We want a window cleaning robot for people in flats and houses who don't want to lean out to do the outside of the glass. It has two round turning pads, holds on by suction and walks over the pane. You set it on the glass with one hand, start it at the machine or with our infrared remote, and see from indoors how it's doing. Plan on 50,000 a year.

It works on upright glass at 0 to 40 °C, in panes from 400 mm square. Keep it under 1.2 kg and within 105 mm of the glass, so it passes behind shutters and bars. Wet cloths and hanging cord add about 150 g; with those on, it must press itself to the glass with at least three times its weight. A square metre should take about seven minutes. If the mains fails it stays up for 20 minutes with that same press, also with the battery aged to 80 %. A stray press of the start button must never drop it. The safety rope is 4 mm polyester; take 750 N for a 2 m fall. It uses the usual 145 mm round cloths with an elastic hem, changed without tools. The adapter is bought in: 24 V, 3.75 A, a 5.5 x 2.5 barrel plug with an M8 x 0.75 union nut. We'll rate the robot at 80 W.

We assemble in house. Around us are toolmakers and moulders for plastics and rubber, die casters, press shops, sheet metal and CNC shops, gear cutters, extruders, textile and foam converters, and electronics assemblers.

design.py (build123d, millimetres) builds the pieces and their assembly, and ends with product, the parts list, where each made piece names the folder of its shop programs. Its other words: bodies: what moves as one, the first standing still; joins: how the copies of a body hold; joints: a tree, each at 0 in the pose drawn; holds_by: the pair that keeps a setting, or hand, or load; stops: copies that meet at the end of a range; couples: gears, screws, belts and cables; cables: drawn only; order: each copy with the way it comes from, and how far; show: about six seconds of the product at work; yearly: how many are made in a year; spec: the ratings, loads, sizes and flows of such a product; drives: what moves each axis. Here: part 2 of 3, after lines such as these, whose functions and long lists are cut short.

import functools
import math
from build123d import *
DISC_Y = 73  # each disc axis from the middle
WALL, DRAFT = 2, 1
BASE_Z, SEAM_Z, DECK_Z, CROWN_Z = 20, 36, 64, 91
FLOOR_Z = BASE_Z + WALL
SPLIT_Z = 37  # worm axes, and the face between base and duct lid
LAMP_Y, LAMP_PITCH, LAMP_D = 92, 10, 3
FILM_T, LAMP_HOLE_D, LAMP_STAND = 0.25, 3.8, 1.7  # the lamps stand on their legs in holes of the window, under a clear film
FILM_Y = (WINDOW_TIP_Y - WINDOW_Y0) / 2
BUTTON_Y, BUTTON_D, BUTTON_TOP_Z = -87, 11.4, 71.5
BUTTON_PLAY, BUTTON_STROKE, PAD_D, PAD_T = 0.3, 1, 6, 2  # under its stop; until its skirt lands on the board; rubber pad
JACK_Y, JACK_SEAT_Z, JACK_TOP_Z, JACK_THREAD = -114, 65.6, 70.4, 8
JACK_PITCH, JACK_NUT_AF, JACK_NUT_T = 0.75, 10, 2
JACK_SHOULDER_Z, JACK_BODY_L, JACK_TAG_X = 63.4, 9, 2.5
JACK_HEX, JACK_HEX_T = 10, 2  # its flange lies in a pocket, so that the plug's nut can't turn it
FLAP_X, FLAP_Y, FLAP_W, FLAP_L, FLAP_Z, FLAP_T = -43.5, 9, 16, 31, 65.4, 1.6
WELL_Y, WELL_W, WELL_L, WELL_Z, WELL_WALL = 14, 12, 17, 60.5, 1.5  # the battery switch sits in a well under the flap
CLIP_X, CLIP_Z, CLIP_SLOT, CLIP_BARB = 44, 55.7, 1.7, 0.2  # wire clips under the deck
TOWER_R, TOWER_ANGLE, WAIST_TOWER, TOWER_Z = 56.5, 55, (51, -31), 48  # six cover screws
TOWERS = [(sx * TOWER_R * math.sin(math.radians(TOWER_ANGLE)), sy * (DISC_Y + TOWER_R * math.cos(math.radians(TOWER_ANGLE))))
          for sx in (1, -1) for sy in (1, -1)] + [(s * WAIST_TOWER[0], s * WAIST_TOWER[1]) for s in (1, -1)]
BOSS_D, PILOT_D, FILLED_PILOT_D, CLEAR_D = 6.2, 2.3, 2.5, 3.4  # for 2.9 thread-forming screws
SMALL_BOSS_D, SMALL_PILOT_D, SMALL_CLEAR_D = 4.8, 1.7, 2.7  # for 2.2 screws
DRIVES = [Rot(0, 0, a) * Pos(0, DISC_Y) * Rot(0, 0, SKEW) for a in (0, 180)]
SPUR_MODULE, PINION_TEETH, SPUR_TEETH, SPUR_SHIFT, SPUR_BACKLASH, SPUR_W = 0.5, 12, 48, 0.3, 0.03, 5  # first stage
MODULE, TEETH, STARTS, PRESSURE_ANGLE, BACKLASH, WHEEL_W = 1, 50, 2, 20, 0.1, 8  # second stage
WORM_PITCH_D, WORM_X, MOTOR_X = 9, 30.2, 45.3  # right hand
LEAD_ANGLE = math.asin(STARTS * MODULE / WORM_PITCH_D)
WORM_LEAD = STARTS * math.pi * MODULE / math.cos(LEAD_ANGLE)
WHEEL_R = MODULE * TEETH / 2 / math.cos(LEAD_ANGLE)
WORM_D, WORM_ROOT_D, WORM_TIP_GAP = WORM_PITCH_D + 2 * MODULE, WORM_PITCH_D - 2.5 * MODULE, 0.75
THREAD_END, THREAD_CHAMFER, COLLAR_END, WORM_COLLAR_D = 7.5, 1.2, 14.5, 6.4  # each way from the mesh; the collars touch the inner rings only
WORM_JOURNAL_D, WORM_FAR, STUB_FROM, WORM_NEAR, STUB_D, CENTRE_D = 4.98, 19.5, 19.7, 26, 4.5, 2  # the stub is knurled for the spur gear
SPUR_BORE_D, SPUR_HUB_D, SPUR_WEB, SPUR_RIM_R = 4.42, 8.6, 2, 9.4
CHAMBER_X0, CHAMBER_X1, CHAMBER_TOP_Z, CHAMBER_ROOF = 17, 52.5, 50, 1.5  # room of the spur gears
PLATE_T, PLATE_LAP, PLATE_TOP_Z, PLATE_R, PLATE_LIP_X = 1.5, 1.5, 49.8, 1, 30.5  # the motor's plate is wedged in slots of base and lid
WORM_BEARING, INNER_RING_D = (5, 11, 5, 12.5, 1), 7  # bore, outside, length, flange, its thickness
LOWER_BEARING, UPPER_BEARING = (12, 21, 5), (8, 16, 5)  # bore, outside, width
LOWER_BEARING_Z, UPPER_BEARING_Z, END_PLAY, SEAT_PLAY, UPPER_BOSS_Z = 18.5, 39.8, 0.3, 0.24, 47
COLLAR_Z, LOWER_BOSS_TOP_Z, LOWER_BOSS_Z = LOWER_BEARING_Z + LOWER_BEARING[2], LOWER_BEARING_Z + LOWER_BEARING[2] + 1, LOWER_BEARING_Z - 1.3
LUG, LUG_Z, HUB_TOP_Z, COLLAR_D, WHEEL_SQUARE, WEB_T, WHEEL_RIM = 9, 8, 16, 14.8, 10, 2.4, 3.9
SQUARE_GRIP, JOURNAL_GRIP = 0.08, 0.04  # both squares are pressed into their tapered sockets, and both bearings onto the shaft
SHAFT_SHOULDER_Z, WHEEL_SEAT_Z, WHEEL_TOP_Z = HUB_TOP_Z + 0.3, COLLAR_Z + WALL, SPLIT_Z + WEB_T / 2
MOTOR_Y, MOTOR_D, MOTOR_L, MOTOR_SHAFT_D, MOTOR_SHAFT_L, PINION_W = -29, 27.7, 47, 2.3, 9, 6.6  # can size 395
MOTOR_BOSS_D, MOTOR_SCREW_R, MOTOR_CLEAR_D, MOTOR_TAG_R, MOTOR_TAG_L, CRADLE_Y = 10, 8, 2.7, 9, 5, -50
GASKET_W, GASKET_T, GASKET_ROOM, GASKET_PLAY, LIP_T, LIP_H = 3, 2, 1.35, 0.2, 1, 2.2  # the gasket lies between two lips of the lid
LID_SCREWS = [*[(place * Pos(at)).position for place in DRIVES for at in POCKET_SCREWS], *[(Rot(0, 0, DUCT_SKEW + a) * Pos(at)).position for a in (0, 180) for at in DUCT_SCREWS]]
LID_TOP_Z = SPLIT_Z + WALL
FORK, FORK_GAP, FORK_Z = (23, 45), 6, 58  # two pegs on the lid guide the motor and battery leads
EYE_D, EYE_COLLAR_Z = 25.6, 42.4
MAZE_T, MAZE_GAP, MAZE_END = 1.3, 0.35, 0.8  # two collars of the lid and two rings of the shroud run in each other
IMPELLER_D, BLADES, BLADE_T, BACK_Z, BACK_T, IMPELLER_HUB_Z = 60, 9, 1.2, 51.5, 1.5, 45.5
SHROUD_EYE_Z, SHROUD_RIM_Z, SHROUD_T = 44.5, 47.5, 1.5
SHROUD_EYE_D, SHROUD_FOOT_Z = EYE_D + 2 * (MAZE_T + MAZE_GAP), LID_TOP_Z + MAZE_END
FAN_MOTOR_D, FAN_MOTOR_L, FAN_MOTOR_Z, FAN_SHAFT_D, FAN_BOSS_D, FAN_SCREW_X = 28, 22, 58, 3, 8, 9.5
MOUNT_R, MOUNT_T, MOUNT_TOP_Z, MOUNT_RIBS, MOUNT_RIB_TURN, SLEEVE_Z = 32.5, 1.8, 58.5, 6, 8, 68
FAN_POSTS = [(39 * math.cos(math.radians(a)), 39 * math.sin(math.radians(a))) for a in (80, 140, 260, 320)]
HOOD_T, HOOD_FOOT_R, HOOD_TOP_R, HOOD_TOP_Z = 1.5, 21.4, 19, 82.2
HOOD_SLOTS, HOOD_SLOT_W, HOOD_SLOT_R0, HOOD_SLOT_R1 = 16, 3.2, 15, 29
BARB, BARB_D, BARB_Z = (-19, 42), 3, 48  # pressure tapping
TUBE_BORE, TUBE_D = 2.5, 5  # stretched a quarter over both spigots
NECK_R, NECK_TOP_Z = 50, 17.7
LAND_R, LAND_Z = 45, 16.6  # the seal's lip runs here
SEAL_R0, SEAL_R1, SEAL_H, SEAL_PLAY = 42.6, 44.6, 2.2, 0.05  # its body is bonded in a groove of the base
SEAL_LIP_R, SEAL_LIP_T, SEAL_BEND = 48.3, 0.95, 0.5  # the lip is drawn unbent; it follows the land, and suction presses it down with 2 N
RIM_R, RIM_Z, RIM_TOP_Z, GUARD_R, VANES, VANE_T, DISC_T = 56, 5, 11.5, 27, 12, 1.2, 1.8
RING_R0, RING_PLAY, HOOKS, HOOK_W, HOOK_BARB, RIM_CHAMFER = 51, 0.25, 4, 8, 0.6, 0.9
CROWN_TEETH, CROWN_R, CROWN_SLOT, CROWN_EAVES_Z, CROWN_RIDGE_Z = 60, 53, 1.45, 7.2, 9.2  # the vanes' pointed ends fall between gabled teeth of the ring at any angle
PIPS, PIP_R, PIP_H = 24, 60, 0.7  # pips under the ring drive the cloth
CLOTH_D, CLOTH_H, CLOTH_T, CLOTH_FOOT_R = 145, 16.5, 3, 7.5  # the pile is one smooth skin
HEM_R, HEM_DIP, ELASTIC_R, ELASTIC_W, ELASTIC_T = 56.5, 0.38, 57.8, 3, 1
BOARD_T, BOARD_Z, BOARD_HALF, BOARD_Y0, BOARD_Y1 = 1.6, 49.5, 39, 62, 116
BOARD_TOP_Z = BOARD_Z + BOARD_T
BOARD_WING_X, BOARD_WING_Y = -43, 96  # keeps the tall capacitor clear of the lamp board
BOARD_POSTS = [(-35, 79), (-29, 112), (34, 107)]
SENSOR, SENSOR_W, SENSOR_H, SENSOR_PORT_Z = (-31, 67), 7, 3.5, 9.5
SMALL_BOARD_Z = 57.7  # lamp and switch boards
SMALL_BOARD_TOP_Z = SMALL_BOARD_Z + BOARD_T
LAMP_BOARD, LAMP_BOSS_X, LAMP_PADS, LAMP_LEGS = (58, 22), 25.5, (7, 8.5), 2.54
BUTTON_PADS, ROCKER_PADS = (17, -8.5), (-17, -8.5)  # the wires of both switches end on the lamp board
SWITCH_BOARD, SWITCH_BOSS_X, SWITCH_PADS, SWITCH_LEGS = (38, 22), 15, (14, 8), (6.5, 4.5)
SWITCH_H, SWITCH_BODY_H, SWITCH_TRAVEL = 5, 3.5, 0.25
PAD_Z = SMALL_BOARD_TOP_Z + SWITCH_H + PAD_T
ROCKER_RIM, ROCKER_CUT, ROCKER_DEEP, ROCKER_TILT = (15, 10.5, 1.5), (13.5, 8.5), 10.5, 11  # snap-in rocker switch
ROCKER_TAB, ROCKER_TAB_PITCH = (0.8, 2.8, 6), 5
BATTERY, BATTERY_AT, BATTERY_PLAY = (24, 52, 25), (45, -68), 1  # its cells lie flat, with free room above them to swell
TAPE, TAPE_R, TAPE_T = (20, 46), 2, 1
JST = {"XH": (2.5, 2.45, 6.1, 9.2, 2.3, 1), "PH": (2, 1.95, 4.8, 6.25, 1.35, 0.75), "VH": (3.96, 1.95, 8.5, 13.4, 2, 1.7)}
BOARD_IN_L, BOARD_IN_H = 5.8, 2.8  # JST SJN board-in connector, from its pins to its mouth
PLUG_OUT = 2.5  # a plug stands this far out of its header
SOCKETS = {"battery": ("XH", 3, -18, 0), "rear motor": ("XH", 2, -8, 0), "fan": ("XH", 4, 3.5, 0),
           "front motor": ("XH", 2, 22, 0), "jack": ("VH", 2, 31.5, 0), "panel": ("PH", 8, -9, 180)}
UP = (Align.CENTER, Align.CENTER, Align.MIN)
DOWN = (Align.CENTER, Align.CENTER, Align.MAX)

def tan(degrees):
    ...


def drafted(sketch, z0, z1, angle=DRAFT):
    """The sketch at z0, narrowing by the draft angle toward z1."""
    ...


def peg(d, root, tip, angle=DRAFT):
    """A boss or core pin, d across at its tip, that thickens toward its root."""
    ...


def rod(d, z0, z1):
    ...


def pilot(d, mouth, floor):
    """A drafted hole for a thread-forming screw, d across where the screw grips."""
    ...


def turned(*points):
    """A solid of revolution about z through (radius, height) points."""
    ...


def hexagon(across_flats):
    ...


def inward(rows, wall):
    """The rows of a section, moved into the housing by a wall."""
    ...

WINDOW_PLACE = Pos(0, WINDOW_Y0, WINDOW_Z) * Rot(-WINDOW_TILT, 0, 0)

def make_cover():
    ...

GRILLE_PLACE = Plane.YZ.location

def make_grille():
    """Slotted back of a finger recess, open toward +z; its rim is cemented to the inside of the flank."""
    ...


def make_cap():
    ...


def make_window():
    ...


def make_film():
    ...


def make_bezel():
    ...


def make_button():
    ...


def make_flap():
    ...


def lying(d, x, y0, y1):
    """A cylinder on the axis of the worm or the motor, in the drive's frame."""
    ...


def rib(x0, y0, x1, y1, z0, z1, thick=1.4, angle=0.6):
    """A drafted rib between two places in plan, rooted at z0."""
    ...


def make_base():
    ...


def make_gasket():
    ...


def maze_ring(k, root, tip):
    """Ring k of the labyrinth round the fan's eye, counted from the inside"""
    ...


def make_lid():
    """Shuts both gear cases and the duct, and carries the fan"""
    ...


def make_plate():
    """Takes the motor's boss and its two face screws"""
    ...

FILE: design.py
def make_worm():
    """Along z, the mesh at z = 0 and the spur gear toward +z"""
    j, top, collar, stub = WORM_JOURNAL_D / 2, WORM_D / 2, WORM_COLLAR_D / 2, STUB_D / 2
    half = [(top, THREAD_END - THREAD_CHAMFER), (top - THREAD_CHAMFER, THREAD_END), (collar, THREAD_END), (collar, COLLAR_END), (j, COLLAR_END)]
    gap = lambda r: WORM_TIP_GAP / 2 + (r - WORM_ROOT_D / 2) * tan(PRESSURE_ANGLE)
    with BuildPart() as one_turn:
        with BuildSketch(Plane.XZ):
            Polygon((WORM_ROOT_D / 2, -gap(WORM_ROOT_D / 2)), (top + 0.2, -gap(top + 0.2)), (top + 0.2, gap(top + 0.2)), (WORM_ROOT_D / 2, gap(WORM_ROOT_D / 2)), align=None)
        sweep(path=Edge.make_helix(WORM_LEAD, WORM_LEAD, WORM_PITCH_D / 2), is_frenet=True)
    with BuildPart() as worm:
        add(Rot(0, 0, 90) * turned((0, -WORM_FAR), (j - 0.3, -WORM_FAR), (j, 0.3 - WORM_FAR), *[(r, -z) for r, z in half[::-1]], *half, (j, STUB_FROM), (stub, STUB_FROM),
                                   (stub, WORM_NEAR - 0.4), (stub - 0.4, WORM_NEAR), (CENTRE_D / 2, WORM_NEAR), (0, WORM_NEAR - CENTRE_D / 2)))
        for start in range(STARTS):
            for k in range(-2, 2):
                add(Pos(0, 0, k * WORM_LEAD) * Rot(0, 0, start * 360 / STARTS) * one_turn.part, mode=Mode.SUBTRACT)
    return worm.part


def tooth_outline(module, teeth, shift, backlash, helix=0):
    """An involute outline with a tooth on +x."""
    pitch, pressure = module * teeth / 2 / math.cos(helix), math.atan(tan(PRESSURE_ANGLE) / math.cos(helix))
    base, root, tip = pitch * math.cos(pressure), pitch + (shift - 1.25) * module, pitch + (shift + 1) * module
    involute = lambda a: math.tan(a) - a
    half = lambda r: (math.pi / 2 + 2 * shift * tan(PRESSURE_ANGLE)) / teeth - backlash / 2 / pitch + involute(pressure) - involute(math.acos(base / max(r, base)))
    at = lambda k, s, r: (r * math.cos(2 * math.pi * k / teeth + s * half(r)), r * math.sin(2 * math.pi * k / teeth + s * half(r)))
    low = base if base > root + 0.1 else root  # under the base circle the flank is radial
    edges = []
    for k in range(teeth):
        for s in (-1, 1):
            edges.append(Edge.make_three_point_arc(*[at(k, s, r) for r in (low, (low + tip) / 2, tip)]))
            edges += [Edge.make_line(at(k, s, root), at(k, s, low))] if low > root else []
        edges += [Edge.make_line(at(k, -1, tip), at(k, 1, tip)), Edge.make_line(at(k, 1, root), at(k + 1, -1, root))]
    return Wire(edges)


def make_spur():
    """Spur gear, in the worm's frame; its hub stops on the worm's shoulder"""
    face, middle = WORM_NEAR - SPUR_W, WORM_NEAR - SPUR_W / 2
    with BuildPart() as gear:
        extrude(Pos(0, 0, face) * Face(tooth_outline(SPUR_MODULE, SPUR_TEETH, -SPUR_SHIFT, SPUR_BACKLASH)), SPUR_W, dir=(0, 0, 1))
        add([peg(2 * SPUR_RIM_R, face, middle - SPUR_WEB / 2), peg(2 * SPUR_RIM_R, WORM_NEAR, middle + SPUR_WEB / 2)], mode=Mode.SUBTRACT)
        add([peg(SPUR_HUB_D, middle, end) for end in (STUB_FROM, WORM_NEAR)])
        add(rod(SPUR_BORE_D, STUB_FROM, WORM_NEAR), mode=Mode.SUBTRACT)
    return gear.part


def square(side, corner):
    with BuildSketch() as outline:
        RectangleRounded(side, side, corner)
    return outline.sketch


def wheel_body(rim):
    """Web, hub and square of the worm wheel inside a given rim; the upper bearing stops on its nose"""
    inner, under = WHEEL_R + MODULE - WHEEL_RIM, WHEEL_TOP_Z - WEB_T
    with BuildPart() as wheel:
        add(rim)
        add([peg(2 * inner, SPLIT_Z + WHEEL_W, WHEEL_TOP_Z), peg(2 * inner, SPLIT_Z - WHEEL_W, under)], mode=Mode.SUBTRACT)
        add([drafted(square(WHEEL_SQUARE + 5.6, 4), SPLIT_Z, WHEEL_SEAT_Z, 0.6), peg(UPPER_BEARING[0] + 2.5, SPLIT_Z, UPPER_BEARING_Z)])
        add([drafted(square(WHEEL_SQUARE - SQUARE_GRIP, 1.3), WHEEL_SEAT_Z, under, 0.55), peg(UPPER_BEARING[0] + 0.5, WHEEL_SEAT_Z + 5, UPPER_BEARING_Z, 0.6)], mode=Mode.SUBTRACT)
    return wheel.part


def make_wheel_blank():
    """The wheel as it is moulded, before its teeth are hobbed."""
    tip = WHEEL_R + MODULE
    return wheel_body(turned((0, SPLIT_Z - WHEEL_W / 2), (tip - 0.03, SPLIT_Z - WHEEL_W / 2), (tip + 0.015, SPLIT_Z), (tip - 0.03, SPLIT_Z + WHEEL_W / 2), (0, SPLIT_Z + WHEEL_W / 2)))


def make_wheel():
    twist = math.degrees(WHEEL_W / 2 * math.tan(LEAD_ANGLE) / WHEEL_R)
    with BuildPart() as wheel:
        add(wheel_body(Solid.make_loft([Pos(0, 0, SPLIT_Z + s * WHEEL_W / 2) * Rot(0, 0, s * twist) * tooth_outline(MODULE, TEETH, 0, BACKLASH, LEAD_ANGLE) for s in (-1, 0, 1)])))
    return wheel.part


def make_shaft():
    """Output shaft: square lug, seat of the lower bearing, collar, square for the wheel, seat of the upper bearing"""
    low, high, top = (LOWER_BEARING[0] + JOURNAL_GRIP) / 2, (UPPER_BEARING[0] + JOURNAL_GRIP) / 2, UPPER_BEARING_Z + UPPER_BEARING[2]
    shoulder = SHAFT_SHOULDER_Z
    with BuildPart() as shaft:
        add(turned((0, shoulder), (low - 0.1, shoulder), (low, LOWER_BEARING_Z), (low, COLLAR_Z), (COLLAR_D / 2, COLLAR_Z), (COLLAR_D / 2 - 0.04, WHEEL_SEAT_Z),
                   (high, WHEEL_SEAT_Z), (high, top - 0.5), (high - 0.5, top), (0, top)))
        add(peg(UPPER_BEARING[0] + 0.3, WHEEL_SEAT_Z + 5, UPPER_BEARING_Z - 0.3, 0.6))
        add(drafted(square(LUG, 1.3), shoulder, LUG_Z, 0.55))
        add(drafted(square(WHEEL_SQUARE, 1.4), WHEEL_SEAT_Z, WHEEL_TOP_Z - WEB_T - 0.3, 0.55))
        add([peg(4.2, top, shoulder, 0.6), pilot(FILLED_PILOT_D, LUG_Z, shoulder)], mode=Mode.SUBTRACT)
    return shaft.part


def make_disc():
    """Vaned disc: the neck shows under the base; hub, vanes and rim"""
    foot, t = CLOTH_T + 0.5, DISC_T
    with BuildPart() as vane:
        with BuildSketch(Plane.XZ):
            Polygon((6.2, foot), (RING_R0 - 0.8, foot), (RING_R0 - 0.7, RIM_TOP_Z - 1), (NECK_R - 1, RIM_TOP_Z - 1), (NECK_R - 1, HUB_TOP_Z), (6.2, HUB_TOP_Z), align=None)
        extrude(amount=t, both=True)
        with BuildSketch(Plane.YZ.offset(NECK_R - 1)):  # its pointed end is a key for the ring
            Polygon((0.15, RIM_Z + 0.2), (t, RIM_Z + 2.5), (t, RIM_TOP_Z - 1), (-t, RIM_TOP_Z - 1), (-t, RIM_Z + 2.5), (-0.15, RIM_Z + 0.2), align=None)
        extrude(amount=RIM_R - NECK_R)
        add(rib(0, 0, RIM_R, 0, NECK_TOP_Z, foot - 1, VANE_T), mode=Mode.INTERSECT)
    with BuildPart() as disc:
        add(turned((RIM_R - t, RIM_Z), (RIM_R - 0.5, RIM_Z), (RIM_R - 0.1, RIM_Z + 0.7), (RIM_R, RIM_TOP_Z - RIM_CHAMFER), (RIM_R - RIM_CHAMFER, RIM_TOP_Z),
                   (NECK_R + 0.1, RIM_TOP_Z), (NECK_R, NECK_TOP_Z), (NECK_R - 0.95, NECK_TOP_Z), (NECK_R - 1, LAND_Z), (LAND_R + 0.03, LAND_Z), (LAND_R, HUB_TOP_Z), (LAND_R + 0.04, LAND_Z - t),
                   (NECK_R - t, LAND_Z - t), (NECK_R - t + 0.1, RIM_TOP_Z - t), (RIM_R - t - 0.1, RIM_TOP_Z - t)))
        add(drafted(square(LUG + 4.8, 3.6), HUB_TOP_Z, foot, 0.6))
        add(turned((GUARD_R - 0.6, foot), (GUARD_R + 0.6, foot), (GUARD_R + 0.75, HUB_TOP_Z), (GUARD_R - 0.75, HUB_TOP_Z)))  # ring that keeps the cloth from being drawn in
        with PolarLocations(0, VANES):
            add(vane.part)
        add(drafted(square(LUG - SQUARE_GRIP, 1.2), HUB_TOP_Z, LUG_Z, 0.55), mode=Mode.SUBTRACT)
        add([peg(LUG + 0.6, foot, LUG_Z - WALL), rod(CLEAR_D, foot, LUG_Z)], mode=Mode.SUBTRACT)
    return disc.part


def cloth_section(inset):
    """The cloth's outline from the middle of its sole round to its hem, so far inside its pile."""
    r, up = CLOTH_D / 2, CLOTH_H - CLOTH_FOOT_R
    with BuildSketch() as section:
        with Locations((0, inset)):
            Rectangle(r - inset, CLOTH_H - 2 * inset, align=(Align.MIN, Align.MIN))
        fillet(section.vertices().group_by(Axis.X)[-1].sort_by(Axis.Y)[0], CLOTH_FOOT_R - inset)
        fillet(section.vertices().group_by(Axis.X)[-1].sort_by(Axis.Y)[-1], up - 0.5 - inset)
    return section.sketch


def hook_window():
    """The way through the ring's floor for the blade that moulds the underside of a barb"""
    bore, tip, low = RIM_R + RING_PLAY, RIM_R - HOOK_BARB, CLOTH_T - 0.5
    on_chamfer = lambda r: (r, RIM_TOP_Z - RIM_CHAMFER + RIM_R - r)
    with BuildPart() as window:
        add(turned((tip - 0.46, low), (bore + 0.1, low), on_chamfer(bore), on_chamfer(tip)))
        add(rib(0, 0, CLOTH_D, 0, low, RIM_TOP_Z, HOOK_W + 0.3, 3), mode=Mode.INTERSECT)
    return window.part


def make_ring():
    """Cloth ring: a channel with a crown of teeth, and four hooks that pull off over 45 degree ramps; the disc's rim seals on its floor inside their windows"""
    bore, top = RIM_R + RING_PLAY, CLOTH_H - CLOTH_T
    outer, tip, ridge = CLOTH_D / 2 - CLOTH_T - 2.8, RIM_R - HOOK_BARB, math.pi * CROWN_R / CROWN_TEETH + 0.1
    with BuildPart() as hook:
        add(turned((tip, RIM_Z - 1), (bore + 1.35, RIM_Z - 1), (bore + 1.1, top), (bore + 0.1, top), (tip, RIM_TOP_Z)))
        add(rib(0, 0, CLOTH_D, 0, RIM_Z - 1, top, HOOK_W), mode=Mode.INTERSECT)
    with BuildPart() as gap:
        with BuildSketch(Plane.YZ.offset(RING_R0 - 1)):
            half = [(CROWN_SLOT / 2, RIM_Z), (CROWN_SLOT / 2 + 0.03, CROWN_EAVES_Z), (ridge, CROWN_RIDGE_Z + 0.1)]
            Polygon(*half, *[(-y, z) for y, z in half[::-1]], align=None)
        extrude(amount=CROWN_R - RING_R0 + 2)
    with BuildPart() as crown:
        add(turned((RING_R0 + 0.1, RIM_Z - 0.5), (CROWN_R, RIM_Z - 0.5), (CROWN_R - 0.08, CROWN_RIDGE_Z + 0.1), (RING_R0 + 0.18, CROWN_RIDGE_Z + 0.1)))
        with PolarLocations(0, CROWN_TEETH):
            add(gap.part, mode=Mode.SUBTRACT)
    with BuildPart() as ring:
        with BuildSketch(Plane.XZ):
            add(cloth_section(CLOTH_T))
            Polygon((0, 0), (RING_R0 + 0.1, 0), (RING_R0, RIM_Z), (bore, RIM_Z), (bore + 0.15, top), (bore + 0.15, CLOTH_H), (0, CLOTH_H), align=None, mode=Mode.SUBTRACT)
            Polygon((bore + 1.7, RIM_Z), (outer, RIM_Z), (outer + 0.1, RIM_TOP_Z - 0.3), (CLOTH_D, RIM_TOP_Z - 0.3), (CLOTH_D, CLOTH_H), (bore + 1.5, CLOTH_H), align=None, mode=Mode.SUBTRACT)
        revolve(axis=Axis.Z)
        add(crown.part)
        with PolarLocations(0, VANES, 180 / VANES):
            add(rib(bore + 1, 0, outer + 0.8, 0, RIM_Z - 0.5, RIM_TOP_Z - 1, 1.1))
        with PolarLocations(0, HOOKS):
            add(rib(bore - 1.5, 0, bore + 3, 0, CLOTH_H, RIM_Z, HOOK_W + 3.4), mode=Mode.SUBTRACT)
            add(hook.part)
            add(hook_window(), mode=Mode.SUBTRACT)
        with PolarLocations(PIP_R, PIPS):
            add(peg(0.6, CLOTH_T, CLOTH_T - PIP_H, 35))
    return ring.part


def make_cloth():
    with BuildPart() as cloth:
        with BuildSketch(Plane.XZ):
            add(cloth_section(0))
            add(cloth_section(CLOTH_T), mode=Mode.SUBTRACT)
            with Locations((0, CLOTH_H / 2)):
                Rectangle(HEM_R, CLOTH_H, align=(Align.MIN, Align.MIN), mode=Mode.SUBTRACT)  # inside the elastic hem
            Polygon((HEM_R, CLOTH_H - HEM_DIP), (HEM_R + CLOTH_T, CLOTH_H - HEM_DIP), (HEM_R + CLOTH_T + 1, CLOTH_H), (HEM_R, CLOTH_H), align=None, mode=Mode.SUBTRACT)  # the elastic draws it down
        revolve(axis=Axis.Z)
    return cloth.part


def make_seal():
    """Lip seal: the lip points outward, so that the air outside presses it shut"""
    foot, edge = BASE_Z - SEAL_H, LAND_Z - SEAL_BEND
    with BuildPart() as seal:
        add(turned((SEAL_R0, BASE_Z), (SEAL_R0, foot), (SEAL_R1, foot), (SEAL_LIP_R, edge), (SEAL_LIP_R, edge + SEAL_LIP_T), (SEAL_R1, foot + SEAL_LIP_T), (SEAL_R1, BASE_Z)))
    return seal.part


def blades():
    """Backward-curved blades; their lower edges lie in grooves of the shroud"""
    polar = lambda r, a: (r * math.cos(math.radians(a)), r * math.sin(math.radians(a)))
    r0, r1 = SHROUD_EYE_D / 2 + 1.8, IMPELLER_D / 2 - 1.3
    with BuildSketch() as blade:
        SlotArc(Edge.make_three_point_arc(polar(r0, 0), polar((r0 + r1) / 2, -29), polar(r1, -52)), BLADE_T)
    with BuildPart() as ring:
        with PolarLocations(0, BLADES):
            add(drafted(offset(blade.sketch, 0.08, mode=Mode.PRIVATE), BACK_Z + 0.5, SHROUD_EYE_Z - 1, 0.6))
        add(turned((0, SHROUD_FOOT_Z), (IMPELLER_D / 2, SHROUD_FOOT_Z), (IMPELLER_D / 2, SHROUD_RIM_Z - 0.4), (SHROUD_EYE_D / 2, SHROUD_EYE_Z - 0.4), (0, SHROUD_EYE_Z - 0.4)), mode=Mode.SUBTRACT)
    return ring.part


def make_impeller():
    top = BACK_Z + BACK_T
    with BuildPart() as impeller:
        add(turned((FAN_SHAFT_D / 2 - 0.015, IMPELLER_HUB_Z), (3, IMPELLER_HUB_Z), (3.5, BACK_Z - 1.5), (5.5, BACK_Z), (IMPELLER_D / 2 - 0.03, BACK_Z), (IMPELLER_D / 2, top),
                   (FAN_SHAFT_D / 2 + 0.4, top), (FAN_SHAFT_D / 2 - 0.015, top - 0.5)))
        add(blades())
    return impeller.part


def make_shroud():
    eye, rim, under = SHROUD_EYE_D / 2, IMPELLER_D / 2, EYE_COLLAR_Z + MAZE_END
    with BuildPart() as shroud:
        add(turned((eye + 0.1, under), (eye + 2 * MAZE_T, under), (rim - 0.03, SHROUD_RIM_Z - SHROUD_T), (rim, SHROUD_RIM_Z), (rim - 0.5, SHROUD_RIM_Z), (eye + 0.6, SHROUD_EYE_Z), (eye + 0.1, SHROUD_EYE_Z)))
        add([maze_ring(1, SHROUD_EYE_Z, SHROUD_FOOT_Z), maze_ring(3, SHROUD_EYE_Z, SHROUD_FOOT_Z)])
        add(blades(), mode=Mode.SUBTRACT)
    return shroud.part


def fan_ears(z, thick):
    with BuildPart() as ears:
        with BuildSketch(Plane.XY.offset(z)):
            for x, y in FAN_POSTS:
                SlotCenterPoint((x * 0.9, y * 0.9), (x, y), BOSS_D + 1.4)
            Circle(MOUNT_R + 0.5, mode=Mode.SUBTRACT)
            with Locations(*FAN_POSTS):
                Circle(CLEAR_D / 2, mode=Mode.SUBTRACT)
        extrude(amount=thick)
    return ears.part


def make_mount():
    """Ring round the impeller, joined by ribs to the motor's sleeve"""
    bore, floor, foot = FAN_MOTOR_D / 2 + 0.15, FAN_MOTOR_Z - MOUNT_T, LID_TOP_Z + 0.3
    with BuildPart() as mount:
        add(turned((MOUNT_R + 0.1, foot), (MOUNT_R + MOUNT_T - 0.2, foot), (MOUNT_R + MOUNT_T, MOUNT_TOP_Z), (MOUNT_R - 0.1, MOUNT_TOP_Z)))
        with Locations(*DRIVES):
            add(lying(MOTOR_D + 2, MOTOR_X, MOTOR_Y - MOTOR_L - MOTOR_TAG_L - 3, MOTOR_Y), mode=Mode.SUBTRACT)  # exhaust blows out round the cans and cools them
        add(turned((FAN_BOSS_D / 2 + 0.06, floor), (bore + MOUNT_T - 0.03, floor), (bore + MOUNT_T, MOUNT_TOP_Z), (bore + MOUNT_T - 0.15, SLEEVE_Z), (bore + 0.5, SLEEVE_Z), (bore + 0.12, SLEEVE_Z - 0.6),
                   (bore, FAN_MOTOR_Z), (FAN_BOSS_D / 2 + 0.04, FAN_MOTOR_Z)))
        with PolarLocations(0, MOUNT_RIBS, MOUNT_RIB_TURN):
            add(rib(bore + 0.9, 0, MOUNT_R + 0.8, 0, MOUNT_TOP_Z, BACK_Z + BACK_T + 1.3))
        add(fan_ears(MOUNT_TOP_Z - WALL, WALL))
        with GridLocations(2 * FAN_SCREW_X, 0, 2, 1):
            add(rod(2.9, floor, FAN_MOTOR_Z), mode=Mode.SUBTRACT)
    return mount.part


def hood_body(inset):
    top = MOUNT_TOP_Z + HOOD_T - inset
    return turned((0, MOUNT_TOP_Z - inset), (HOOD_FOOT_R - inset + (top - MOUNT_TOP_Z + inset) * 0.1, MOUNT_TOP_Z - inset), (HOOD_TOP_R - inset, HOOD_TOP_Z - inset), (0, HOOD_TOP_Z - inset))


def make_hood():
    """Slotted exhaust hood over the fan motor"""
    with BuildPart() as hood:
        add(peg(2 * (MOUNT_R + MOUNT_T) - 0.1, MOUNT_TOP_Z, MOUNT_TOP_Z + HOOD_T))
        add([fan_ears(MOUNT_TOP_Z, HOOD_T), hood_body(0)])
        add(hood_body(HOOD_T), mode=Mode.SUBTRACT)
        with PolarLocations(0, HOOD_SLOTS):
            add(rib(HOOD_SLOT_R0, 0, HOOD_SLOT_R1, 0, HOOD_TOP_Z + 1, MOUNT_TOP_Z, HOOD_SLOT_W), mode=Mode.SUBTRACT)
        add(rib(0, HOOD_SLOT_R0, 0, MOUNT_R + 5, HOOD_TOP_Z + 1, MOUNT_TOP_Z, HOOD_SLOT_W), mode=Mode.SUBTRACT)  # one slot runs out, for the motor's lead
    return hood.part


def make_tape():
    with BuildPart() as tape:
        with BuildSketch():
            RectangleRounded(*TAPE, TAPE_R)
        extrude(amount=TAPE_T)
    return tape.part


def socket_pins(name):
    """Where the pins of a header go through the main board, pin 1 first."""
    series, ways, x, turn = SOCKETS[name]
    pitch, _, _, front, *_ = JST[series]
    y, way = (BOARD_Y1 - front, -1) if turn else (BOARD_Y0 + front, 1)
    return [(x + way * (k - (ways - 1) / 2) * pitch, y) for k in range(ways)]


def main_board_corners():
    cut, step = 8, -BOARD_HALF - BOARD_WING_X
    return [(BOARD_WING_X, BOARD_Y0), (BOARD_HALF, BOARD_Y0), (BOARD_HALF, BOARD_Y1 - cut), (BOARD_HALF - cut, BOARD_Y1), (cut - BOARD_HALF, BOARD_Y1), (-BOARD_HALF, BOARD_Y1 - cut),
            (-BOARD_HALF, BOARD_WING_Y + step), (BOARD_WING_X, BOARD_WING_Y)]


def make_main_board():
    with BuildPart() as board:
        with BuildSketch():
            Polygon(*main_board_corners(), align=None)
            with Locations(*BOARD_POSTS):
                Circle(3.2 / 2, mode=Mode.SUBTRACT)
            for name, (series, *_) in SOCKETS.items():
                with Locations(*socket_pins(name)):
                    Circle(JST[series][-1] / 2, mode=Mode.SUBTRACT)
        extrude(amount=BOARD_T)
    return board.part


def lead_pads(middle, ways):
    return [(middle[0] + (k - (ways - 1) / 2) * JST["PH"][0], middle[1]) for k in range(ways)]


def small_board(size, boss_x, holes):
    with BuildPart() as board:
        with BuildSketch():
            Rectangle(*size)
            with GridLocations(2 * boss_x, 0, 2, 1):
                Circle(SMALL_CLEAR_D / 2, mode=Mode.SUBTRACT)
            for d, places in holes:
                with Locations(*places):
                    Circle(d / 2, mode=Mode.SUBTRACT)
        extrude(amount=BOARD_T)
    return board.part


def make_lamp_board():
    legs = [(k * LAMP_PITCH + s * LAMP_LEGS / 2, 0) for k in (-1, 0, 1) for s in (1, -1)]
    return small_board(LAMP_BOARD, LAMP_BOSS_X, [(0.9, legs), (0.8, [*lead_pads(LAMP_PADS, 8), *lead_pads(BUTTON_PADS, 2), *lead_pads(ROCKER_PADS, 2)])])


def make_switch_board():
    legs = [(s * SWITCH_LEGS[0] / 2, t * SWITCH_LEGS[1] / 2) for s in (1, -1) for t in (1, -1)]
    return small_board(SWITCH_BOARD, SWITCH_BOSS_X, [(1.1, legs), (0.8, lead_pads(SWITCH_PADS, 2))])


# Bought parts


def make_screw(d, length, head_d, head_h, point):
    """Pan head with a cross recess; the shank points to -z."""
    with BuildPart() as screw:
        add(turned((0, -length), (d / 10 if point > d / 2 else d / 2 - point, -length), (d / 2, point - length), (d / 2, 0), (head_d / 2, 0), (head_d / 2, 0.57 * head_h), (0.33 * head_d, head_h), (0, head_h)))
        with Locations((0, 0, head_h)):
            for turn in (0, 90):
                Box(0.55 * head_d, 0.14 * head_d, head_h, rotation=(0, 0, turn), mode=Mode.SUBTRACT)
    return screw.part


def make_bearing(bore, outside, width):
    """Outer ring with its seals, and inner ring, of a plain ball bearing that stands on z = 0."""
    ring = 0.16 * (outside - bore)
    with BuildPart() as outer:
        add(rod(outside, 0, width))
        chamfer(outer.edges().filter_by(GeomType.CIRCLE), 0.25)
        add([rod(bore + 2 * ring + 0.1, 0, width), rod(outside - 2 * ring, 0, 0.3), rod(outside - 2 * ring, width - 0.3, width)], mode=Mode.SUBTRACT)
    with BuildPart() as inner:
        add(rod(bore + 2 * ring, 0, width))
        add(rod(bore, 0, width), mode=Mode.SUBTRACT)
        chamfer(inner.edges().filter_by(GeomType.CIRCLE).group_by(SortBy.RADIUS)[0], 0.25)
    return outer.part, inner.part


def make_outer_ring():
    """Outer ring of a flanged ball bearing, with its shields: the flange stands on z = 0, the body goes down."""
    _, outside, length, flange, thick = WORM_BEARING
    with BuildPart() as ring:
        add([rod(outside, thick - length, 0), rod(flange, 0, thick)])
        add([rod(INNER_RING_D + 0.1, -length, length), rod(outside - 1.4, thick - 0.2, thick), rod(outside - 1.4, thick - length, thick - length + 0.2)], mode=Mode.SUBTRACT)
    return ring.part


def make_inner_ring():
    bore, _, length, _, thick = WORM_BEARING
    with BuildPart() as ring:
        add(rod(INNER_RING_D, thick - length, thick))
        add(rod(bore, -length, length), mode=Mode.SUBTRACT)
        chamfer(ring.edges().filter_by(GeomType.CIRCLE).group_by(SortBy.RADIUS)[0], 0.15)
    return ring.part


def make_elastic():
    """The loop of tape in a cloth's hem, as it lies stretched round the ring's wall."""
    with BuildPart() as tape:
        add(rod(2 * (ELASTIC_R + ELASTIC_W), -ELASTIC_T, 0))
        add(rod(2 * ELASTIC_R, -ELASTIC_T, 0), mode=Mode.SUBTRACT)
    return tape.part


def make_motor():
    """Can motor: its face lies on z = 0, terminals and face threads at +y and -y, cooling windows at +x and -x."""
    with BuildPart() as motor:
        add(rod(MOTOR_D, 5.5 - MOTOR_L, 0))
        fillet(motor.edges().sort_by(Axis.Z)[-1], 0.9)
        add([rod(MOTOR_D - 1, -MOTOR_L, 5.5 - MOTOR_L), rod(MOTOR_BOSS_D, 0, 2), rod(MOTOR_BOSS_D, -MOTOR_L - 2.5, -MOTOR_L)])
        chamfer(motor.edges().sort_by(Axis.Z)[-1], 0.3)
        add(rod(MOTOR_SHAFT_D + 0.04, -3, 2), mode=Mode.SUBTRACT)
        with GridLocations(0, 2 * MOTOR_SCREW_R, 1, 2):
            add(rod(2.5, -3.5, 0), mode=Mode.SUBTRACT)
        with Locations((0, MOTOR_TAG_R, -MOTOR_L), (0, -MOTOR_TAG_R, -MOTOR_L)):
            Box(0.4, 2.8, MOTOR_TAG_L, align=DOWN)
        with Locations((MOTOR_D / 2, 0, 10 - MOTOR_L), (-MOTOR_D / 2, 0, 10 - MOTOR_L)):
            Box(4.4, 6, 3.5, mode=Mode.SUBTRACT)
    return motor.part


def make_motor_shaft():
    """The shaft with the pinion that the motor's maker presses on; a gap of its teeth looks to -x."""
    with BuildPart() as shaft:
        add(rod(MOTOR_SHAFT_D, -2.9, MOTOR_SHAFT_L))
        teeth = Face(tooth_outline(SPUR_MODULE, PINION_TEETH, SPUR_SHIFT, 0))
        extrude(Pos(0, 0, MOTOR_SHAFT_L) * Rot(0, 0, 180 / PINION_TEETH) * teeth, PINION_W, dir=(0, 0, -1))
    return shaft.part


def make_fan_motor():
    """Brushless motor with its driver in the end cap; its face lies on z = 0 and looks down."""
    with BuildPart() as motor:
        add(rod(FAN_MOTOR_D, 0, FAN_MOTOR_L))
        chamfer(motor.edges().filter_by(GeomType.CIRCLE), 0.6)
        add(rod(FAN_BOSS_D, -1.5, 0))
        add(rod(FAN_SHAFT_D + 0.04, -2, 12), mode=Mode.SUBTRACT)
        with GridLocations(2 * FAN_SCREW_X, 0, 2, 1):
            add(rod(2.5, 0, 5), mode=Mode.SUBTRACT)
    return motor.part


def make_fan_shaft():
    with BuildPart() as shaft:  # the knurl under the impeller's hub isn't drawn
        add(rod(FAN_SHAFT_D, IMPELLER_HUB_Z - FAN_MOTOR_Z, 11.9))
        chamfer(shaft.edges().sort_by(Axis.Z)[0], 0.3)
    return shaft.part


def make_battery():
    with BuildPart() as battery:
        Box(*BATTERY, align=UP)
        fillet(battery.edges().filter_by(Axis.Y), 2)
    return battery.part


def make_jack():
    """Screwed DC socket for a 5.5 x 2.5 barrel plug with a union nut; z = 0 is its shoulder."""
    top = JACK_TOP_Z - JACK_SHOULDER_Z
    with BuildPart() as jack:
        add([rod(JACK_THREAD, 0, top), rod(JACK_HEX - 0.5, -JACK_BODY_L, 0)])
        extrude(hexagon(JACK_HEX), -JACK_HEX_T)
        chamfer(jack.edges().sort_by(Axis.Z)[-1], 0.4)
        for z in (top - 0.9, top - 1.65):  # the turns of thread that stand above the nut
            add(turned((JACK_THREAD / 2 - 0.35, z), (JACK_THREAD / 2 + 0.1, z - 0.3), (JACK_THREAD / 2 + 0.1, z + 0.3)), mode=Mode.SUBTRACT)
        add(rod(5.7, top - 10, top), mode=Mode.SUBTRACT)
        add(rod(2.5, top - 10, top - 1))
        with Locations((JACK_TAG_X, 0, -JACK_BODY_L), (-JACK_TAG_X, 0, -JACK_BODY_L)):
            Box(0.4, 2.5, 4, align=DOWN)
    return jack.part


def make_jack_nut():
    r, c = JACK_THREAD / 2, 0.2 * JACK_PITCH
    rise = 0.052 * JACK_NUT_AF
    with BuildPart() as nut:
        add(turned((r + c, 0), (0.58 * JACK_NUT_AF, 0), (0.58 * JACK_NUT_AF, JACK_NUT_T - rise), (0.49 * JACK_NUT_AF, JACK_NUT_T), (r + c, JACK_NUT_T), (r, JACK_NUT_T - c), (r, c)))
        extrude(hexagon(JACK_NUT_AF), JACK_NUT_T, mode=Mode.INTERSECT)
    return nut.part


def make_lamp():
    with BuildPart() as lamp:
        add(rod(LAMP_D, 0, 5.2))
        fillet(lamp.edges().sort_by(Axis.Z)[-1], LAMP_D / 2 - 0.05)
        add(rod(LAMP_D + 0.8, 0, 1))
        with GridLocations(LAMP_LEGS, 0, 2, 1):
            Box(0.5, 0.5, LAMP_STAND + BOARD_T + 1.2, align=DOWN)
    return lamp.part

def make_rocker_housing():
    """Snap-in rocker switch: its rim seats on z = 0, and it tips along x."""
    (length, _, rim), (cut_l, cut_w), end = ROCKER_RIM, ROCKER_CUT, ROCKER_CUT[0] / 2 - 0.2
    with BuildPart() as housing:
        Box(*ROCKER_RIM, align=UP)
        fillet(housing.edges().filter_by(Axis.Z), 1)
        chamfer(housing.faces().sort_by(Axis.Z)[-1].edges(), 0.5)
        Box(cut_l - 0.3, cut_w - 0.3, ROCKER_DEEP, align=DOWN)
        with BuildSketch(Plane.XZ):  # snap wedges
            Polygon((end, -0.8), (end + 0.75, -2.4), (end, -0.65 * ROCKER_DEEP), align=None)
            mirror(about=Plane.YZ)
        extrude(amount=0.22 * cut_w, both=True)
        with Locations((0, 0, -4)):
            Box(cut_l - 2.3, cut_w - 1.7, length, align=UP, mode=Mode.SUBTRACT)
        with Locations((0, 0, rim / 2)):
            Cylinder(0.65, cut_w - 0.8, rotation=(90, 0, 0), mode=Mode.SUBTRACT)
        with Locations((0, 0, -ROCKER_DEEP), (ROCKER_TAB_PITCH, 0, -ROCKER_DEEP)):
            Box(*ROCKER_TAB, align=DOWN)
    return housing.part


def make_rocker():
    r, top = ROCKER_CUT[0] / 2 - 1.3, ROCKER_RIM[2] / 2 + 0.3
    with BuildPart() as level:
        with BuildSketch(Plane.XZ):
            Circle(r)
            Polygon((0, top), (r, top + r * tan(ROCKER_TILT)), (r, -2), (-r, -2), (-r, top + r * tan(ROCKER_TILT)), align=None, mode=Mode.INTERSECT)
        extrude(amount=ROCKER_CUT[1] / 2 - 1, both=True)
        Cylinder(0.6, ROCKER_CUT[1] - 0.9, rotation=(90, 0, 0))
    with BuildPart() as rocker:
        add(Pos(0, 0, ROCKER_RIM[2] / 2) * Rot(0, -ROCKER_TILT, 0) * level.part)
    return rocker.part


def make_switch():
    with BuildPart() as body:
        Box(6, 6, SWITCH_BODY_H, align=UP)
        add(rod(3.7, SWITCH_BODY_H - 0.8 - SWITCH_TRAVEL, SWITCH_BODY_H), mode=Mode.SUBTRACT)
        with Locations((0, 0, 1.3)):
            with GridLocations(SWITCH_LEGS[0] - 0.2, SWITCH_LEGS[1], 2, 2):
                Box(0.5, 0.7, 4.5, align=DOWN)
    return body.part


def make_plunger():
    with BuildPart() as plunger:
        add(rod(3.5, SWITCH_BODY_H - 0.8, SWITCH_H))
        chamfer(plunger.edges().sort_by(Axis.Z)[-1], 0.15)
    return plunger.part


def make_pad():
    with BuildPart() as pad:
        add(turned((0, 0), (PAD_D / 2, 0), (PAD_D / 2 - 0.5, -PAD_T), (0, -PAD_T)))
    return pad.part


def plug_size(series, ways):
    pitch, beyond, high, front, *_ = JST[series]
    return (ways - 1) * pitch + 2 * beyond - 1.6, front - 2.5, high - 1.6


def make_socket(series, ways):
    """JST side-entry header: the middle of its mouth's foot is the origin, and the mouth looks to -y."""
    pitch, beyond, high, front, behind, hole = JST[series]
    wide, deep, tall = plug_size(series, ways)
    with BuildPart() as socket:
        Box((ways - 1) * pitch + 2 * beyond, front + 0.6, high, align=(Align.CENTER, Align.MIN, Align.MIN))
        with Locations((0, 0, high / 2)):
            Box(wide, deep, tall, align=(Align.CENTER, Align.MIN, Align.CENTER), mode=Mode.SUBTRACT)
            Box(1.4, deep, high, align=(Align.CENTER, Align.MIN, Align.MIN), mode=Mode.SUBTRACT)  # keyway
        with Locations((0, front)):
            with GridLocations(pitch, 0, ways, 1):
                Box(0.6 * hole, 0.6 * hole, 3.4, align=DOWN)
    return socket.part


def make_plug(series, ways):
    wide, deep, tall = plug_size(series, ways)
    with BuildPart() as plug:
        with Locations((0, deep, JST[series][2] / 2)):
            Box(wide + 0.06, deep + PLUG_OUT, tall, align=(Align.CENTER, Align.MAX, Align.CENTER))
            Box(1, deep + PLUG_OUT, tall / 2 + 0.7, align=(Align.CENTER, Align.MAX, Align.MIN))  # key
    return plug.part


def make_board_in(ways):
    """Its crimps grip the wires' insulation. It lies under z = 0, its pins stand at the origin, and the wires leave toward +y."""
    pitch = JST["PH"][0]
    with BuildPart() as housing:
        with Locations((0, BOARD_IN_L)):
            Box(ways * pitch + 0.6, BOARD_IN_L + 1.2, BOARD_IN_H, align=(Align.CENTER, Align.MAX, Align.MAX))
        with GridLocations(pitch, 0, ways, 1):
            Box(0.45, 0.45, 2.6, align=UP)
    return housing.part


def make_sensor():
    with BuildPart() as sensor:
        Box(SENSOR_W, SENSOR_W, SENSOR_H, align=UP)
        add(rod(BARB_D + 0.2, SENSOR_H, SENSOR_PORT_Z))
        add(rod(1.2, 2, SENSOR_PORT_Z), mode=Mode.SUBTRACT)
    return sensor.part


def make_tube():
    """Silicone tube from the sensor's port, over and down to the tapping on the duct; its ends are drawn unstretched"""
    a, b, top = Vector(*SENSOR), Vector(*BARB), BOARD_TOP_Z + SENSOR_PORT_Z + 0.2
    with BuildPart() as tube:
        with BuildLine() as path:
            Line(a + (0, 0, BOARD_TOP_Z + SENSOR_H + 1), a + (0, 0, top))
            ThreePointArc(a + (0, 0, top), (a + b) / 2 + (0, 0, top + (a - b).length / 2), b + (0, 0, top))
            Line(b + (0, 0, top), b + (0, 0, BARB_Z - 5))
        with BuildSketch(Plane(a + (0, 0, BOARD_TOP_Z + SENSOR_H + 1))):
            Circle(TUBE_D / 2)
            Circle(TUBE_BORE / 2, mode=Mode.SUBTRACT)
        sweep(path=path.line)
    return tube.part


def socket_place(name):
    _, _, x, turn = SOCKETS[name]
    return Pos(x, BOARD_Y1 if turn else BOARD_Y0, BOARD_TOP_Z) * Rot(0, 0, turn)


def lead(d, colour, *corners):
    """A wire through these corners, each bent to three and a half diameters."""
    points = [Vector(c) for c in corners]
    ways = [(b - a).normalized() for a, b in zip(points, points[1:])]
    through = [(points[0], ways[0])]
    for corner, before, after in zip(points[1:], ways, ways[1:]):
        cut = max(3.5 * d * tan(before.get_angle(after) / 2), 2)
        through += [(corner - before * cut, before), (corner + after * cut, after)]
    through.append((points[-1], ways[-1]))
    return {"d": d, "finish": f"{colour} plastic", "through": [["body", [round(v, 2) for v in p], [round(v, 3) for v in w]] for p, w in through]}


def plug_mouth(name, pin, back=0):
    """Where a wire enters its plug."""
    series, _, _, turn = SOCKETS[name]
    y = BOARD_Y1 + PLUG_OUT + back if turn else BOARD_Y0 - PLUG_OUT - back
    return socket_pins(name)[pin][0], y, BOARD_TOP_Z + JST[series][2] / 2


def in_drive(k, x, y, z):
    return (DRIVES[k] * Pos(x, y, z)).position


def beside(aside, *way):
    """The way of a wire that runs so far to the right of this one."""
    return [(p.X, p.Y, z) for p, (_, _, z) in zip(inward([corner[:2] for corner in way], aside), way)]


def motor_tag(k, pin, aside=0):
    """A terminal of drive motor k, or a place so far from it toward the fan; pin 0 is the lower one."""
    return in_drive(k, MOTOR_X - aside, MOTOR_Y - MOTOR_L - MOTOR_TAG_L + 1.2, SPLIT_Z + (MOTOR_TAG_R if pin else -MOTOR_TAG_R))


def base_leads():
    """Motors, battery and fan: these stay under the cover's wires."""
    wires, low, high = [], CHAMBER_TOP_Z + CHAMBER_ROOF + 0.9, CHAMBER_TOP_Z + CHAMBER_ROOF + 2.9
    for pin, colour in enumerate(("red", "black")):
        s, corner = 2 * pin - 1, motor_tag(0, pin, 0 if pin else 5.5)
        rise = [corner] if pin else [motor_tag(0, pin), corner]
        wires.append(lead(1.3, colour, *rise, (corner.X, corner.Y, low), *beside(0.8 * s, (39, 5, low), (39, 22, low), (FORK[0], 38, low), (*FORK, low))[1:],
                          plug_mouth("front motor", pin, 5), plug_mouth("front motor", pin)))
        tag, x = motor_tag(1, pin), -41.5 + 0.9 * s
        drop = [tag, (x, tag.Y, SPLIT_Z + 0.5), (x, 30, SPLIT_Z + 0.5)] if pin else [tag, (x, 30, tag.Z)]
        wires.append(lead(1.3, colour, *drop, (x + 1.5, 48 - s, 44), (-29, 48 - s, 52), plug_mouth("rear motor", pin, 11.5 + s), plug_mouth("rear motor", pin)))
    for pin, colour in enumerate(("red", "yellow", "black")):
        x, end, z = SOCKETS["battery"][2] + JST["XH"][0] * (pin - 1), BATTERY_AT[1] + BATTERY[1] / 2, FLOOR_Z + TAPE_T + BATTERY[2] - 3
        way = beside(1.5 * (pin - 1), (39, end, z), (39, end + 6, z), (39, -22, high), (39, 22, high), (FORK[0], 38, high), (FORK[0], 52.5, 56), (12, 52.5, 60), (-4, 52.5, 60))
        wires.append(lead(1.4, colour, *way, (x, way[-1][1], plug_mouth("battery", pin)[2]), plug_mouth("battery", pin)))
    x, y, z = (Vector(plug_mouth("fan", 1)) + plug_mouth("fan", 2)) / 2
    wires.append(lead(2.8, "black", (0, FAN_MOTOR_D / 2, FAN_MOTOR_Z + 15), (0, 28, FAN_MOTOR_Z + 15), (0, 46, z), (x, y - 3, z), (x, y, z)))
    return wires


def cover_leads():
    """Jack, button and battery switch run in the cover's clips. Only the supply plug and the panel plug leave the cover, each on a loop that lets it be lifted 90 and tilted."""
    wires, tag_z = [], JACK_SHOULDER_Z - JACK_BODY_L - 2.6
    under, over = SMALL_BOARD_Z - BOARD_IN_H / 2, SMALL_BOARD_TOP_Z + BOARD_IN_H / 2
    on_lamp_board = lambda pads, pin, back=0: (lead_pads(pads, 2)[pin][0], LAMP_Y + pads[1] - BOARD_IN_L - back, over)
    for pin, s in ((0, -1), (1, 1)):
        z = CLIP_Z + 3 - 0.85 * s
        wires.append(lead(1.6, ("red", "black")[pin], (s * JACK_TAG_X, JACK_Y + 1, tag_z), (s * JACK_TAG_X, -105 - s, tag_z), (26, -82 - 2 * s, tag_z - s), (CLIP_X, -62, z), (CLIP_X, 33, z),
                          (54.5, 50, z - 2), (54.5, 96, z - 2), (42, 96, z - 2), (46, 47 + 2 * s, z - 2), plug_mouth("jack", pin, 12.5 - 2 * s), plug_mouth("jack", pin)))
        (x, y), z = lead_pads(SWITCH_PADS, 2)[pin], CLIP_Z + 5.7 - 0.55 * s
        wires.append(lead(1, "white", (x, BUTTON_Y + y + BOARD_IN_L, under), (x, -67 - s, under), (30, -61 - s, z), (CLIP_X, -56, z), (CLIP_X, 38, z), on_lamp_board(BUTTON_PADS, pin, 14 - s)[:2] + (z,),
                          on_lamp_board(BUTTON_PADS, pin, 4), on_lamp_board(BUTTON_PADS, pin)))
        tab, z = Vector(FLAP_X, WELL_Y + (1 - pin) * ROCKER_TAB_PITCH, WELL_Z - ROCKER_DEEP - 3.6), CLIP_Z + 5 - 0.8 * s
        start = [tab, tab + (5.5, 0, 0), (FLAP_X + 5.5, 27, tab.Z + 3)] if pin else [tab, (FLAP_X, 27, tab.Z)]
        wires.append(lead(1.5, "grey", *start, (-CLIP_X, 40.5 + 2 * s, z), (-CLIP_X, 73 - s, z), on_lamp_board(ROCKER_PADS, pin, 6.7 + 0.9 * s), on_lamp_board(ROCKER_PADS, pin)))
    for pin, colour in enumerate(("red", "black", "blue", "orange", "yellow", "white", "green", "grey")):
        (x, y), mouth = lead_pads(LAMP_PADS, 8)[7 - pin], plug_mouth("panel", pin)
        loop = [(128, under), (128, FLOOR_Z + 3), (114, FLOOR_Z + 3), (114, 44), (123, 44), (123, mouth[2])]
        wires.append(lead(1, colour, (x, LAMP_Y + y + BOARD_IN_L, under), *[(x + 3 + (mouth[0] - x - 3) * min(k / 3, 1), *at) for k, at in enumerate(loop)], mouth))
    return wires


if __name__ == "__main__":
    FLIP = Rot(180, 0, 0)
    DISCS = [Pos(0, DISC_Y), Pos(0, -DISC_Y)]
    WORMS = [place * Pos(WORM_X, 0, SPLIT_Z) * Rot(90, 0, 0) for place in DRIVES]
    BEARINGS = [place * turn * Pos(0, 0, -COLLAR_END - WORM_BEARING[4]) for place in WORMS for turn in (Rot(), FLIP)]
    MOTORS = [place * Pos(MOTOR_X, MOTOR_Y, SPLIT_Z) * Rot(-90, 0, 0) for place in DRIVES]
    ROCKER = Pos(FLAP_X, WELL_Y, WELL_Z) * Rot(0, 0, 90)
    screw, small_screw, fan_screw, motor_screw = make_screw(2.9, 13, 5.5, 2.4, 2.3), make_screw(2.2, 6.5, 4.2, 1.8, 1.8), make_screw(2.5, 5, 5, 2.1, 0.3), make_screw(2.5, 4, 5, 2.1, 0.3)
    worm, spur, wheel, shaft, plate = make_worm(), make_spur(), make_wheel(), make_shaft(), make_plate()
    disc, ring, cloth, elastic, seal = make_disc(), make_ring(), make_cloth(), make_elastic(), make_seal()
    motor, motor_shaft, lamp, pair_connector = make_motor(), make_motor_shaft(), make_lamp(), make_board_in(2)
    outer_ring, inner_ring = make_outer_ring(), make_inner_ring()
    (lower_outer, lower_inner), (upper_outer, upper_inner) = make_bearing(*LOWER_BEARING), make_bearing(*UPPER_BEARING)
    grille, motor_socket, motor_plug = make_grille(), make_socket("XH", 2), make_plug("XH", 2)
    assembly = Compound(children=[
        make_base(),  # Base-1
        make_cover(),  # Cover-1
        *[Rot(0, 0, a) * GRILLE_PLACE * grille for a in (0, 180)],  # Vent grille
        make_cap(),  # Centre cap-1
        WINDOW_PLACE * Pos(0, 0, -FILM_T) * make_window(),  # Lamp window-1
        WINDOW_PLACE * Pos(0, FILM_Y, -FILM_T) * make_film(),  # Window film-1
        Pos(0, BUTTON_Y) * make_bezel(),  # Bezel-1
        Pos(0, BUTTON_Y) * make_button(),  # Button-1
        Pos(0, BUTTON_Y, PAD_Z) * make_pad(),  # Button pad-1
        Pos(FLAP_X, FLAP_Y, FLAP_Z) * make_flap(),  # Side flap-1
        Pos(0, JACK_Y, JACK_SHOULDER_Z) * make_jack(),  # Power jack-1
        Pos(0, JACK_Y, JACK_SEAT_Z) * Rot(0, 0, 30) * make_jack_nut(),  # Jack nut-1
        *[Pos(x, y, TOWER_Z - WALL) * FLIP * screw for x, y in TOWERS],  # Cover screw
        ROCKER * make_rocker_housing(),  # Battery switch-1
        ROCKER * make_rocker(),  # Battery switch rocker-1
        *[place * Pos(0, 0, LOWER_BEARING_Z) * lower_outer for place in DRIVES],  # Lower bearing
        *[place * Pos(0, 0, LOWER_BEARING_Z) * lower_inner for place in DRIVES],  # Lower bearing inner ring
        *[place * Pos(0, 0, UPPER_BEARING_Z) * upper_outer for place in DRIVES],  # Upper bearing
        *[place * Pos(0, 0, UPPER_BEARING_Z) * upper_inner for place in DRIVES],  # Upper bearing inner ring
        *[place * outer_ring for place in BEARINGS],  # Worm bearing
        *[place * inner_ring for place in BEARINGS],  # Worm bearing inner ring
        *[place * worm for place in WORMS],  # Worm
        *[place * spur for place in WORMS],  # Spur gear
        *[place * motor for place in MOTORS],  # Drive motor
        *[place * motor_shaft for place in MOTORS],  # Drive motor shaft
        *[place * plate for place in MOTORS],  # Motor plate
        *[place * Pos(0, s * MOTOR_SCREW_R, PLATE_T) * motor_screw for place in MOTORS for s in (1, -1)],  # Drive motor screw
        *[place * wheel for place in DRIVES],  # Worm wheel
        *[place * shaft for place in DRIVES],  # Output shaft
        *[place * disc for place in DRIVES],  # Disc
        *[place * Pos(0, 0, LUG_Z - WALL) * FLIP * screw for place in DRIVES],  # Disc screw
        *[place * ring for place in DRIVES],  # Cloth ring
        *[place * cloth for place in DISCS],  # Cloth
        *[place * Pos(0, 0, CLOTH_H - CLOTH_T) * elastic for place in DISCS],  # Cloth elastic
        *[place * seal for place in DISCS],  # Disc seal
        Pos(0, 0, SPLIT_Z - GASKET_T) * make_gasket(),  # Duct gasket-1
        make_lid(),  # Duct lid-1
        *[Pos(at.X, at.Y, LID_TOP_Z) * screw for at in LID_SCREWS],  # Lid screw
        make_mount(),  # Fan mount-1
        Pos(0, 0, FAN_MOTOR_Z) * make_fan_motor(),  # Fan motor-1
        Pos(0, 0, FAN_MOTOR_Z) * make_fan_shaft(),  # Fan motor shaft-1
        *[Pos(s * FAN_SCREW_X, 0, FAN_MOTOR_Z - MOUNT_T) * FLIP * fan_screw for s in (1, -1)],  # Fan motor screw
        make_impeller(),  # Impeller-1
        make_shroud(),  # Impeller shroud-1
        make_hood(),  # Exhaust hood-1
        *[Pos(x, y, MOUNT_TOP_Z + HOOD_T) * screw for x, y in FAN_POSTS],  # Hood screw
        Pos(*BATTERY_AT, FLOOR_Z) * make_tape(),  # Battery tape-1
        Pos(*BATTERY_AT, FLOOR_Z + TAPE_T) * make_battery(),  # Battery-1
        Pos(0, 0, BOARD_Z) * make_main_board(),  # Main board-1
        *[Pos(x, y, BOARD_TOP_Z) * screw for x, y in BOARD_POSTS],  # Board screw
        Pos(*SENSOR, BOARD_TOP_Z) * make_sensor(),  # Pressure sensor-1
        make_tube(),  # Pressure tube-1
        socket_place("jack") * make_socket("VH", 2),  # Supply socket-1
        socket_place("jack") * make_plug("VH", 2),  # Supply plug-1
        socket_place("battery") * make_socket("XH", 3),  # Battery socket-1
        socket_place("battery") * make_plug("XH", 3),  # Battery plug-1
        socket_place("fan") * make_socket("XH", 4),  # Fan socket-1
        socket_place("fan") * make_plug("XH", 4),  # Fan plug-1
        *[socket_place(name) * motor_socket for name in ("front motor", "rear motor")],  # Motor socket
        *[socket_place(name) * motor_plug for name in ("front motor", "rear motor")],  # Motor plug
        socket_place("panel") * make_socket("PH", 8),  # Panel socket-1
        socket_place("panel") * make_plug("PH", 8),  # Panel plug-1
        Pos(0, LAMP_Y, SMALL_BOARD_Z) * make_lamp_board(),  # Lamp board-1
        Pos(LAMP_PADS[0], LAMP_Y + LAMP_PADS[1], SMALL_BOARD_Z) * make_board_in(8),  # Panel lead connector-1
        *[Pos(x, LAMP_Y + y, SMALL_BOARD_TOP_Z) * FLIP * pair_connector for x, y in (BUTTON_PADS, ROCKER_PADS)],  # Switch lead connector
        Pos(-LAMP_PITCH, LAMP_Y, SMALL_BOARD_TOP_Z + LAMP_STAND) * lamp,  # Blue lamp-1
        Pos(0, LAMP_Y, SMALL_BOARD_TOP_Z + LAMP_STAND) * lamp,  # Red lamp-1
        Pos(LAMP_PITCH, LAMP_Y, SMALL_BOARD_TOP_Z + LAMP_STAND) * lamp,  # Amber lamp-1
        Pos(0, BUTTON_Y, SMALL_BOARD_Z) * make_switch_board(),  # Switch board-1
        Pos(SWITCH_PADS[0], BUTTON_Y + SWITCH_PADS[1], SMALL_BOARD_Z) * pair_connector,  # Button lead connector-1
        Pos(0, BUTTON_Y, SMALL_BOARD_TOP_Z) * make_switch(),  # Tactile switch-1
        Pos(0, BUTTON_Y, SMALL_BOARD_TOP_Z) * make_plunger(),  # Switch plunger-1
        *[Pos(s * x, y, SMALL_BOARD_Z) * FLIP * small_screw for x, y in ((LAMP_BOSS_X, LAMP_Y), (SWITCH_BOSS_X, BUTTON_Y)) for s in (1, -1)],  # Small screw
    ])


def made(folder, material, finish, **more):
    return {"folder": folder, "material": material, "finish": finish, **more}


def bought(name, material, finish, grams, **more):
    return {"bought": name, "material": material, "finish": finish, "grams": grams, **more}


def copies(name, count, first=1):
    return [f"{name}-{k}" for k in range(first, first + count)]


def put(names, way=None, travel=60, **more):
    return {"put": names if isinstance(names, list) else [names], **({"from": list(way), "travel": travel} if way else {}), **more}


ABOVE, BELOW = (0, 0, 1), (0, 0, -1)
ENDS = {"front": 1, "rear": 2}
TO_MOTOR = {n: list(in_drive(n - 1, 0, -1, 0) - in_drive(n - 1, 0, 0, 0)) for n in ENDS.values()}
DRIVE_MOTOR = "brushed DC motor 395, 24 V, 9000 rpm, 100 mN m at stall, 25 W, with steel pinion m0.5 x 12 teeth and suppression capacitors"
FAN_MOTOR = "brushless DC motor 2822 with speed-regulating driver and tacho, 30 W, 27000 rpm from 12 to 24 V, on ball bearings, knurled shaft"
BEARING = "flanged ball bearing F685ZZ, 5 x 11 x 5, flange 12.5 x 1"
SWITCH = "tactile switch 6 x 6 x 5, through-hole, 3.5 N"
ROCKER_SWITCH = "rectangular rocker switch 15 x 10.5, cut-out 13.5 x 8.5, 1-pole, 3 A"
CONNECTORS = {"Supply": "VH 2-way, 10 A", "Battery": "XH 3-way, 3 A", "Fan": "XH 4-way, 3 A", "Motor": "XH 2-way, 3 A", "Panel": "PH 8-way, 2 A"}
MATED = [(name, k) for name in CONNECTORS for k in ((1, 2) if name == "Motor" else (1,))]
LAMPS = ["Blue lamp-1", "Red lamp-1", "Amber lamp-1"]

product = {
    "name": "Twin-disc window cleaning robot",
    "yearly": 50000,
    "pieces": {
        "Base": made("base", "PC-ABS", "black plastic"),
        "Cover": made("cover", "ABS", "white plastic"),
        "Vent grille": made("grille", "ABS", "white plastic"),
        "Centre cap": made("cap", "ABS", "white plastic"),
        "Lamp window": made("window", "PC", "black gloss plastic"),  # a black that passes the remote control's infrared
        "Window film": made("film", "PC", "clear"),
        "Bezel": made("bezel", "ABS", "black plastic"),
        "Button": made("button", "ABS", "white plastic"),
        "Side flap": made("flap", "silicone", "#e6e6e6 rubber"),
        "Worm": made("worm", "brass C360", "brass"),
        "Worm wheel": made("wheel", "acetal (POM)", "#ece8dc plastic"),
        "Output shaft": made("shaft", "PA6-GF30", "#d8d2bc plastic"),
        "Spur gear": made("spur", "acetal (POM)", "#ece8dc plastic"),
        "Motor plate": made("plate", "galvanised steel DX51D", "zinc steel"),
        "Disc": made("disc", "ABS", "black plastic"),
        "Cloth ring": made("ring", "PP", "black plastic"),
        "Cloth": made("cloth", "fabric", "white fabric"),
        "Disc seal": made("seal", "rubber NBR", "black rubber"),
        "Duct gasket": made("gasket", "foam", "black foam"),
        "Duct lid": made("lid", "PC-ABS", "dark grey plastic"),
        "Fan mount": made("mount", "PC", "dark grey plastic"),  # mount and hood bear the heat of the fan motor
        "Impeller": made("impeller", "PA6-GF30", "grey plastic"),
        "Impeller shroud": made("shroud", "PA6-GF30", "grey plastic"),
        "Exhaust hood": made("hood", "PC", "black plastic"),
        "Battery tape": made("tape", "foam", "grey foam"),
        "Main board": made("main_board", "FR4", "green"),
        "Lamp board": made("lamp_board", "FR4", "black"),
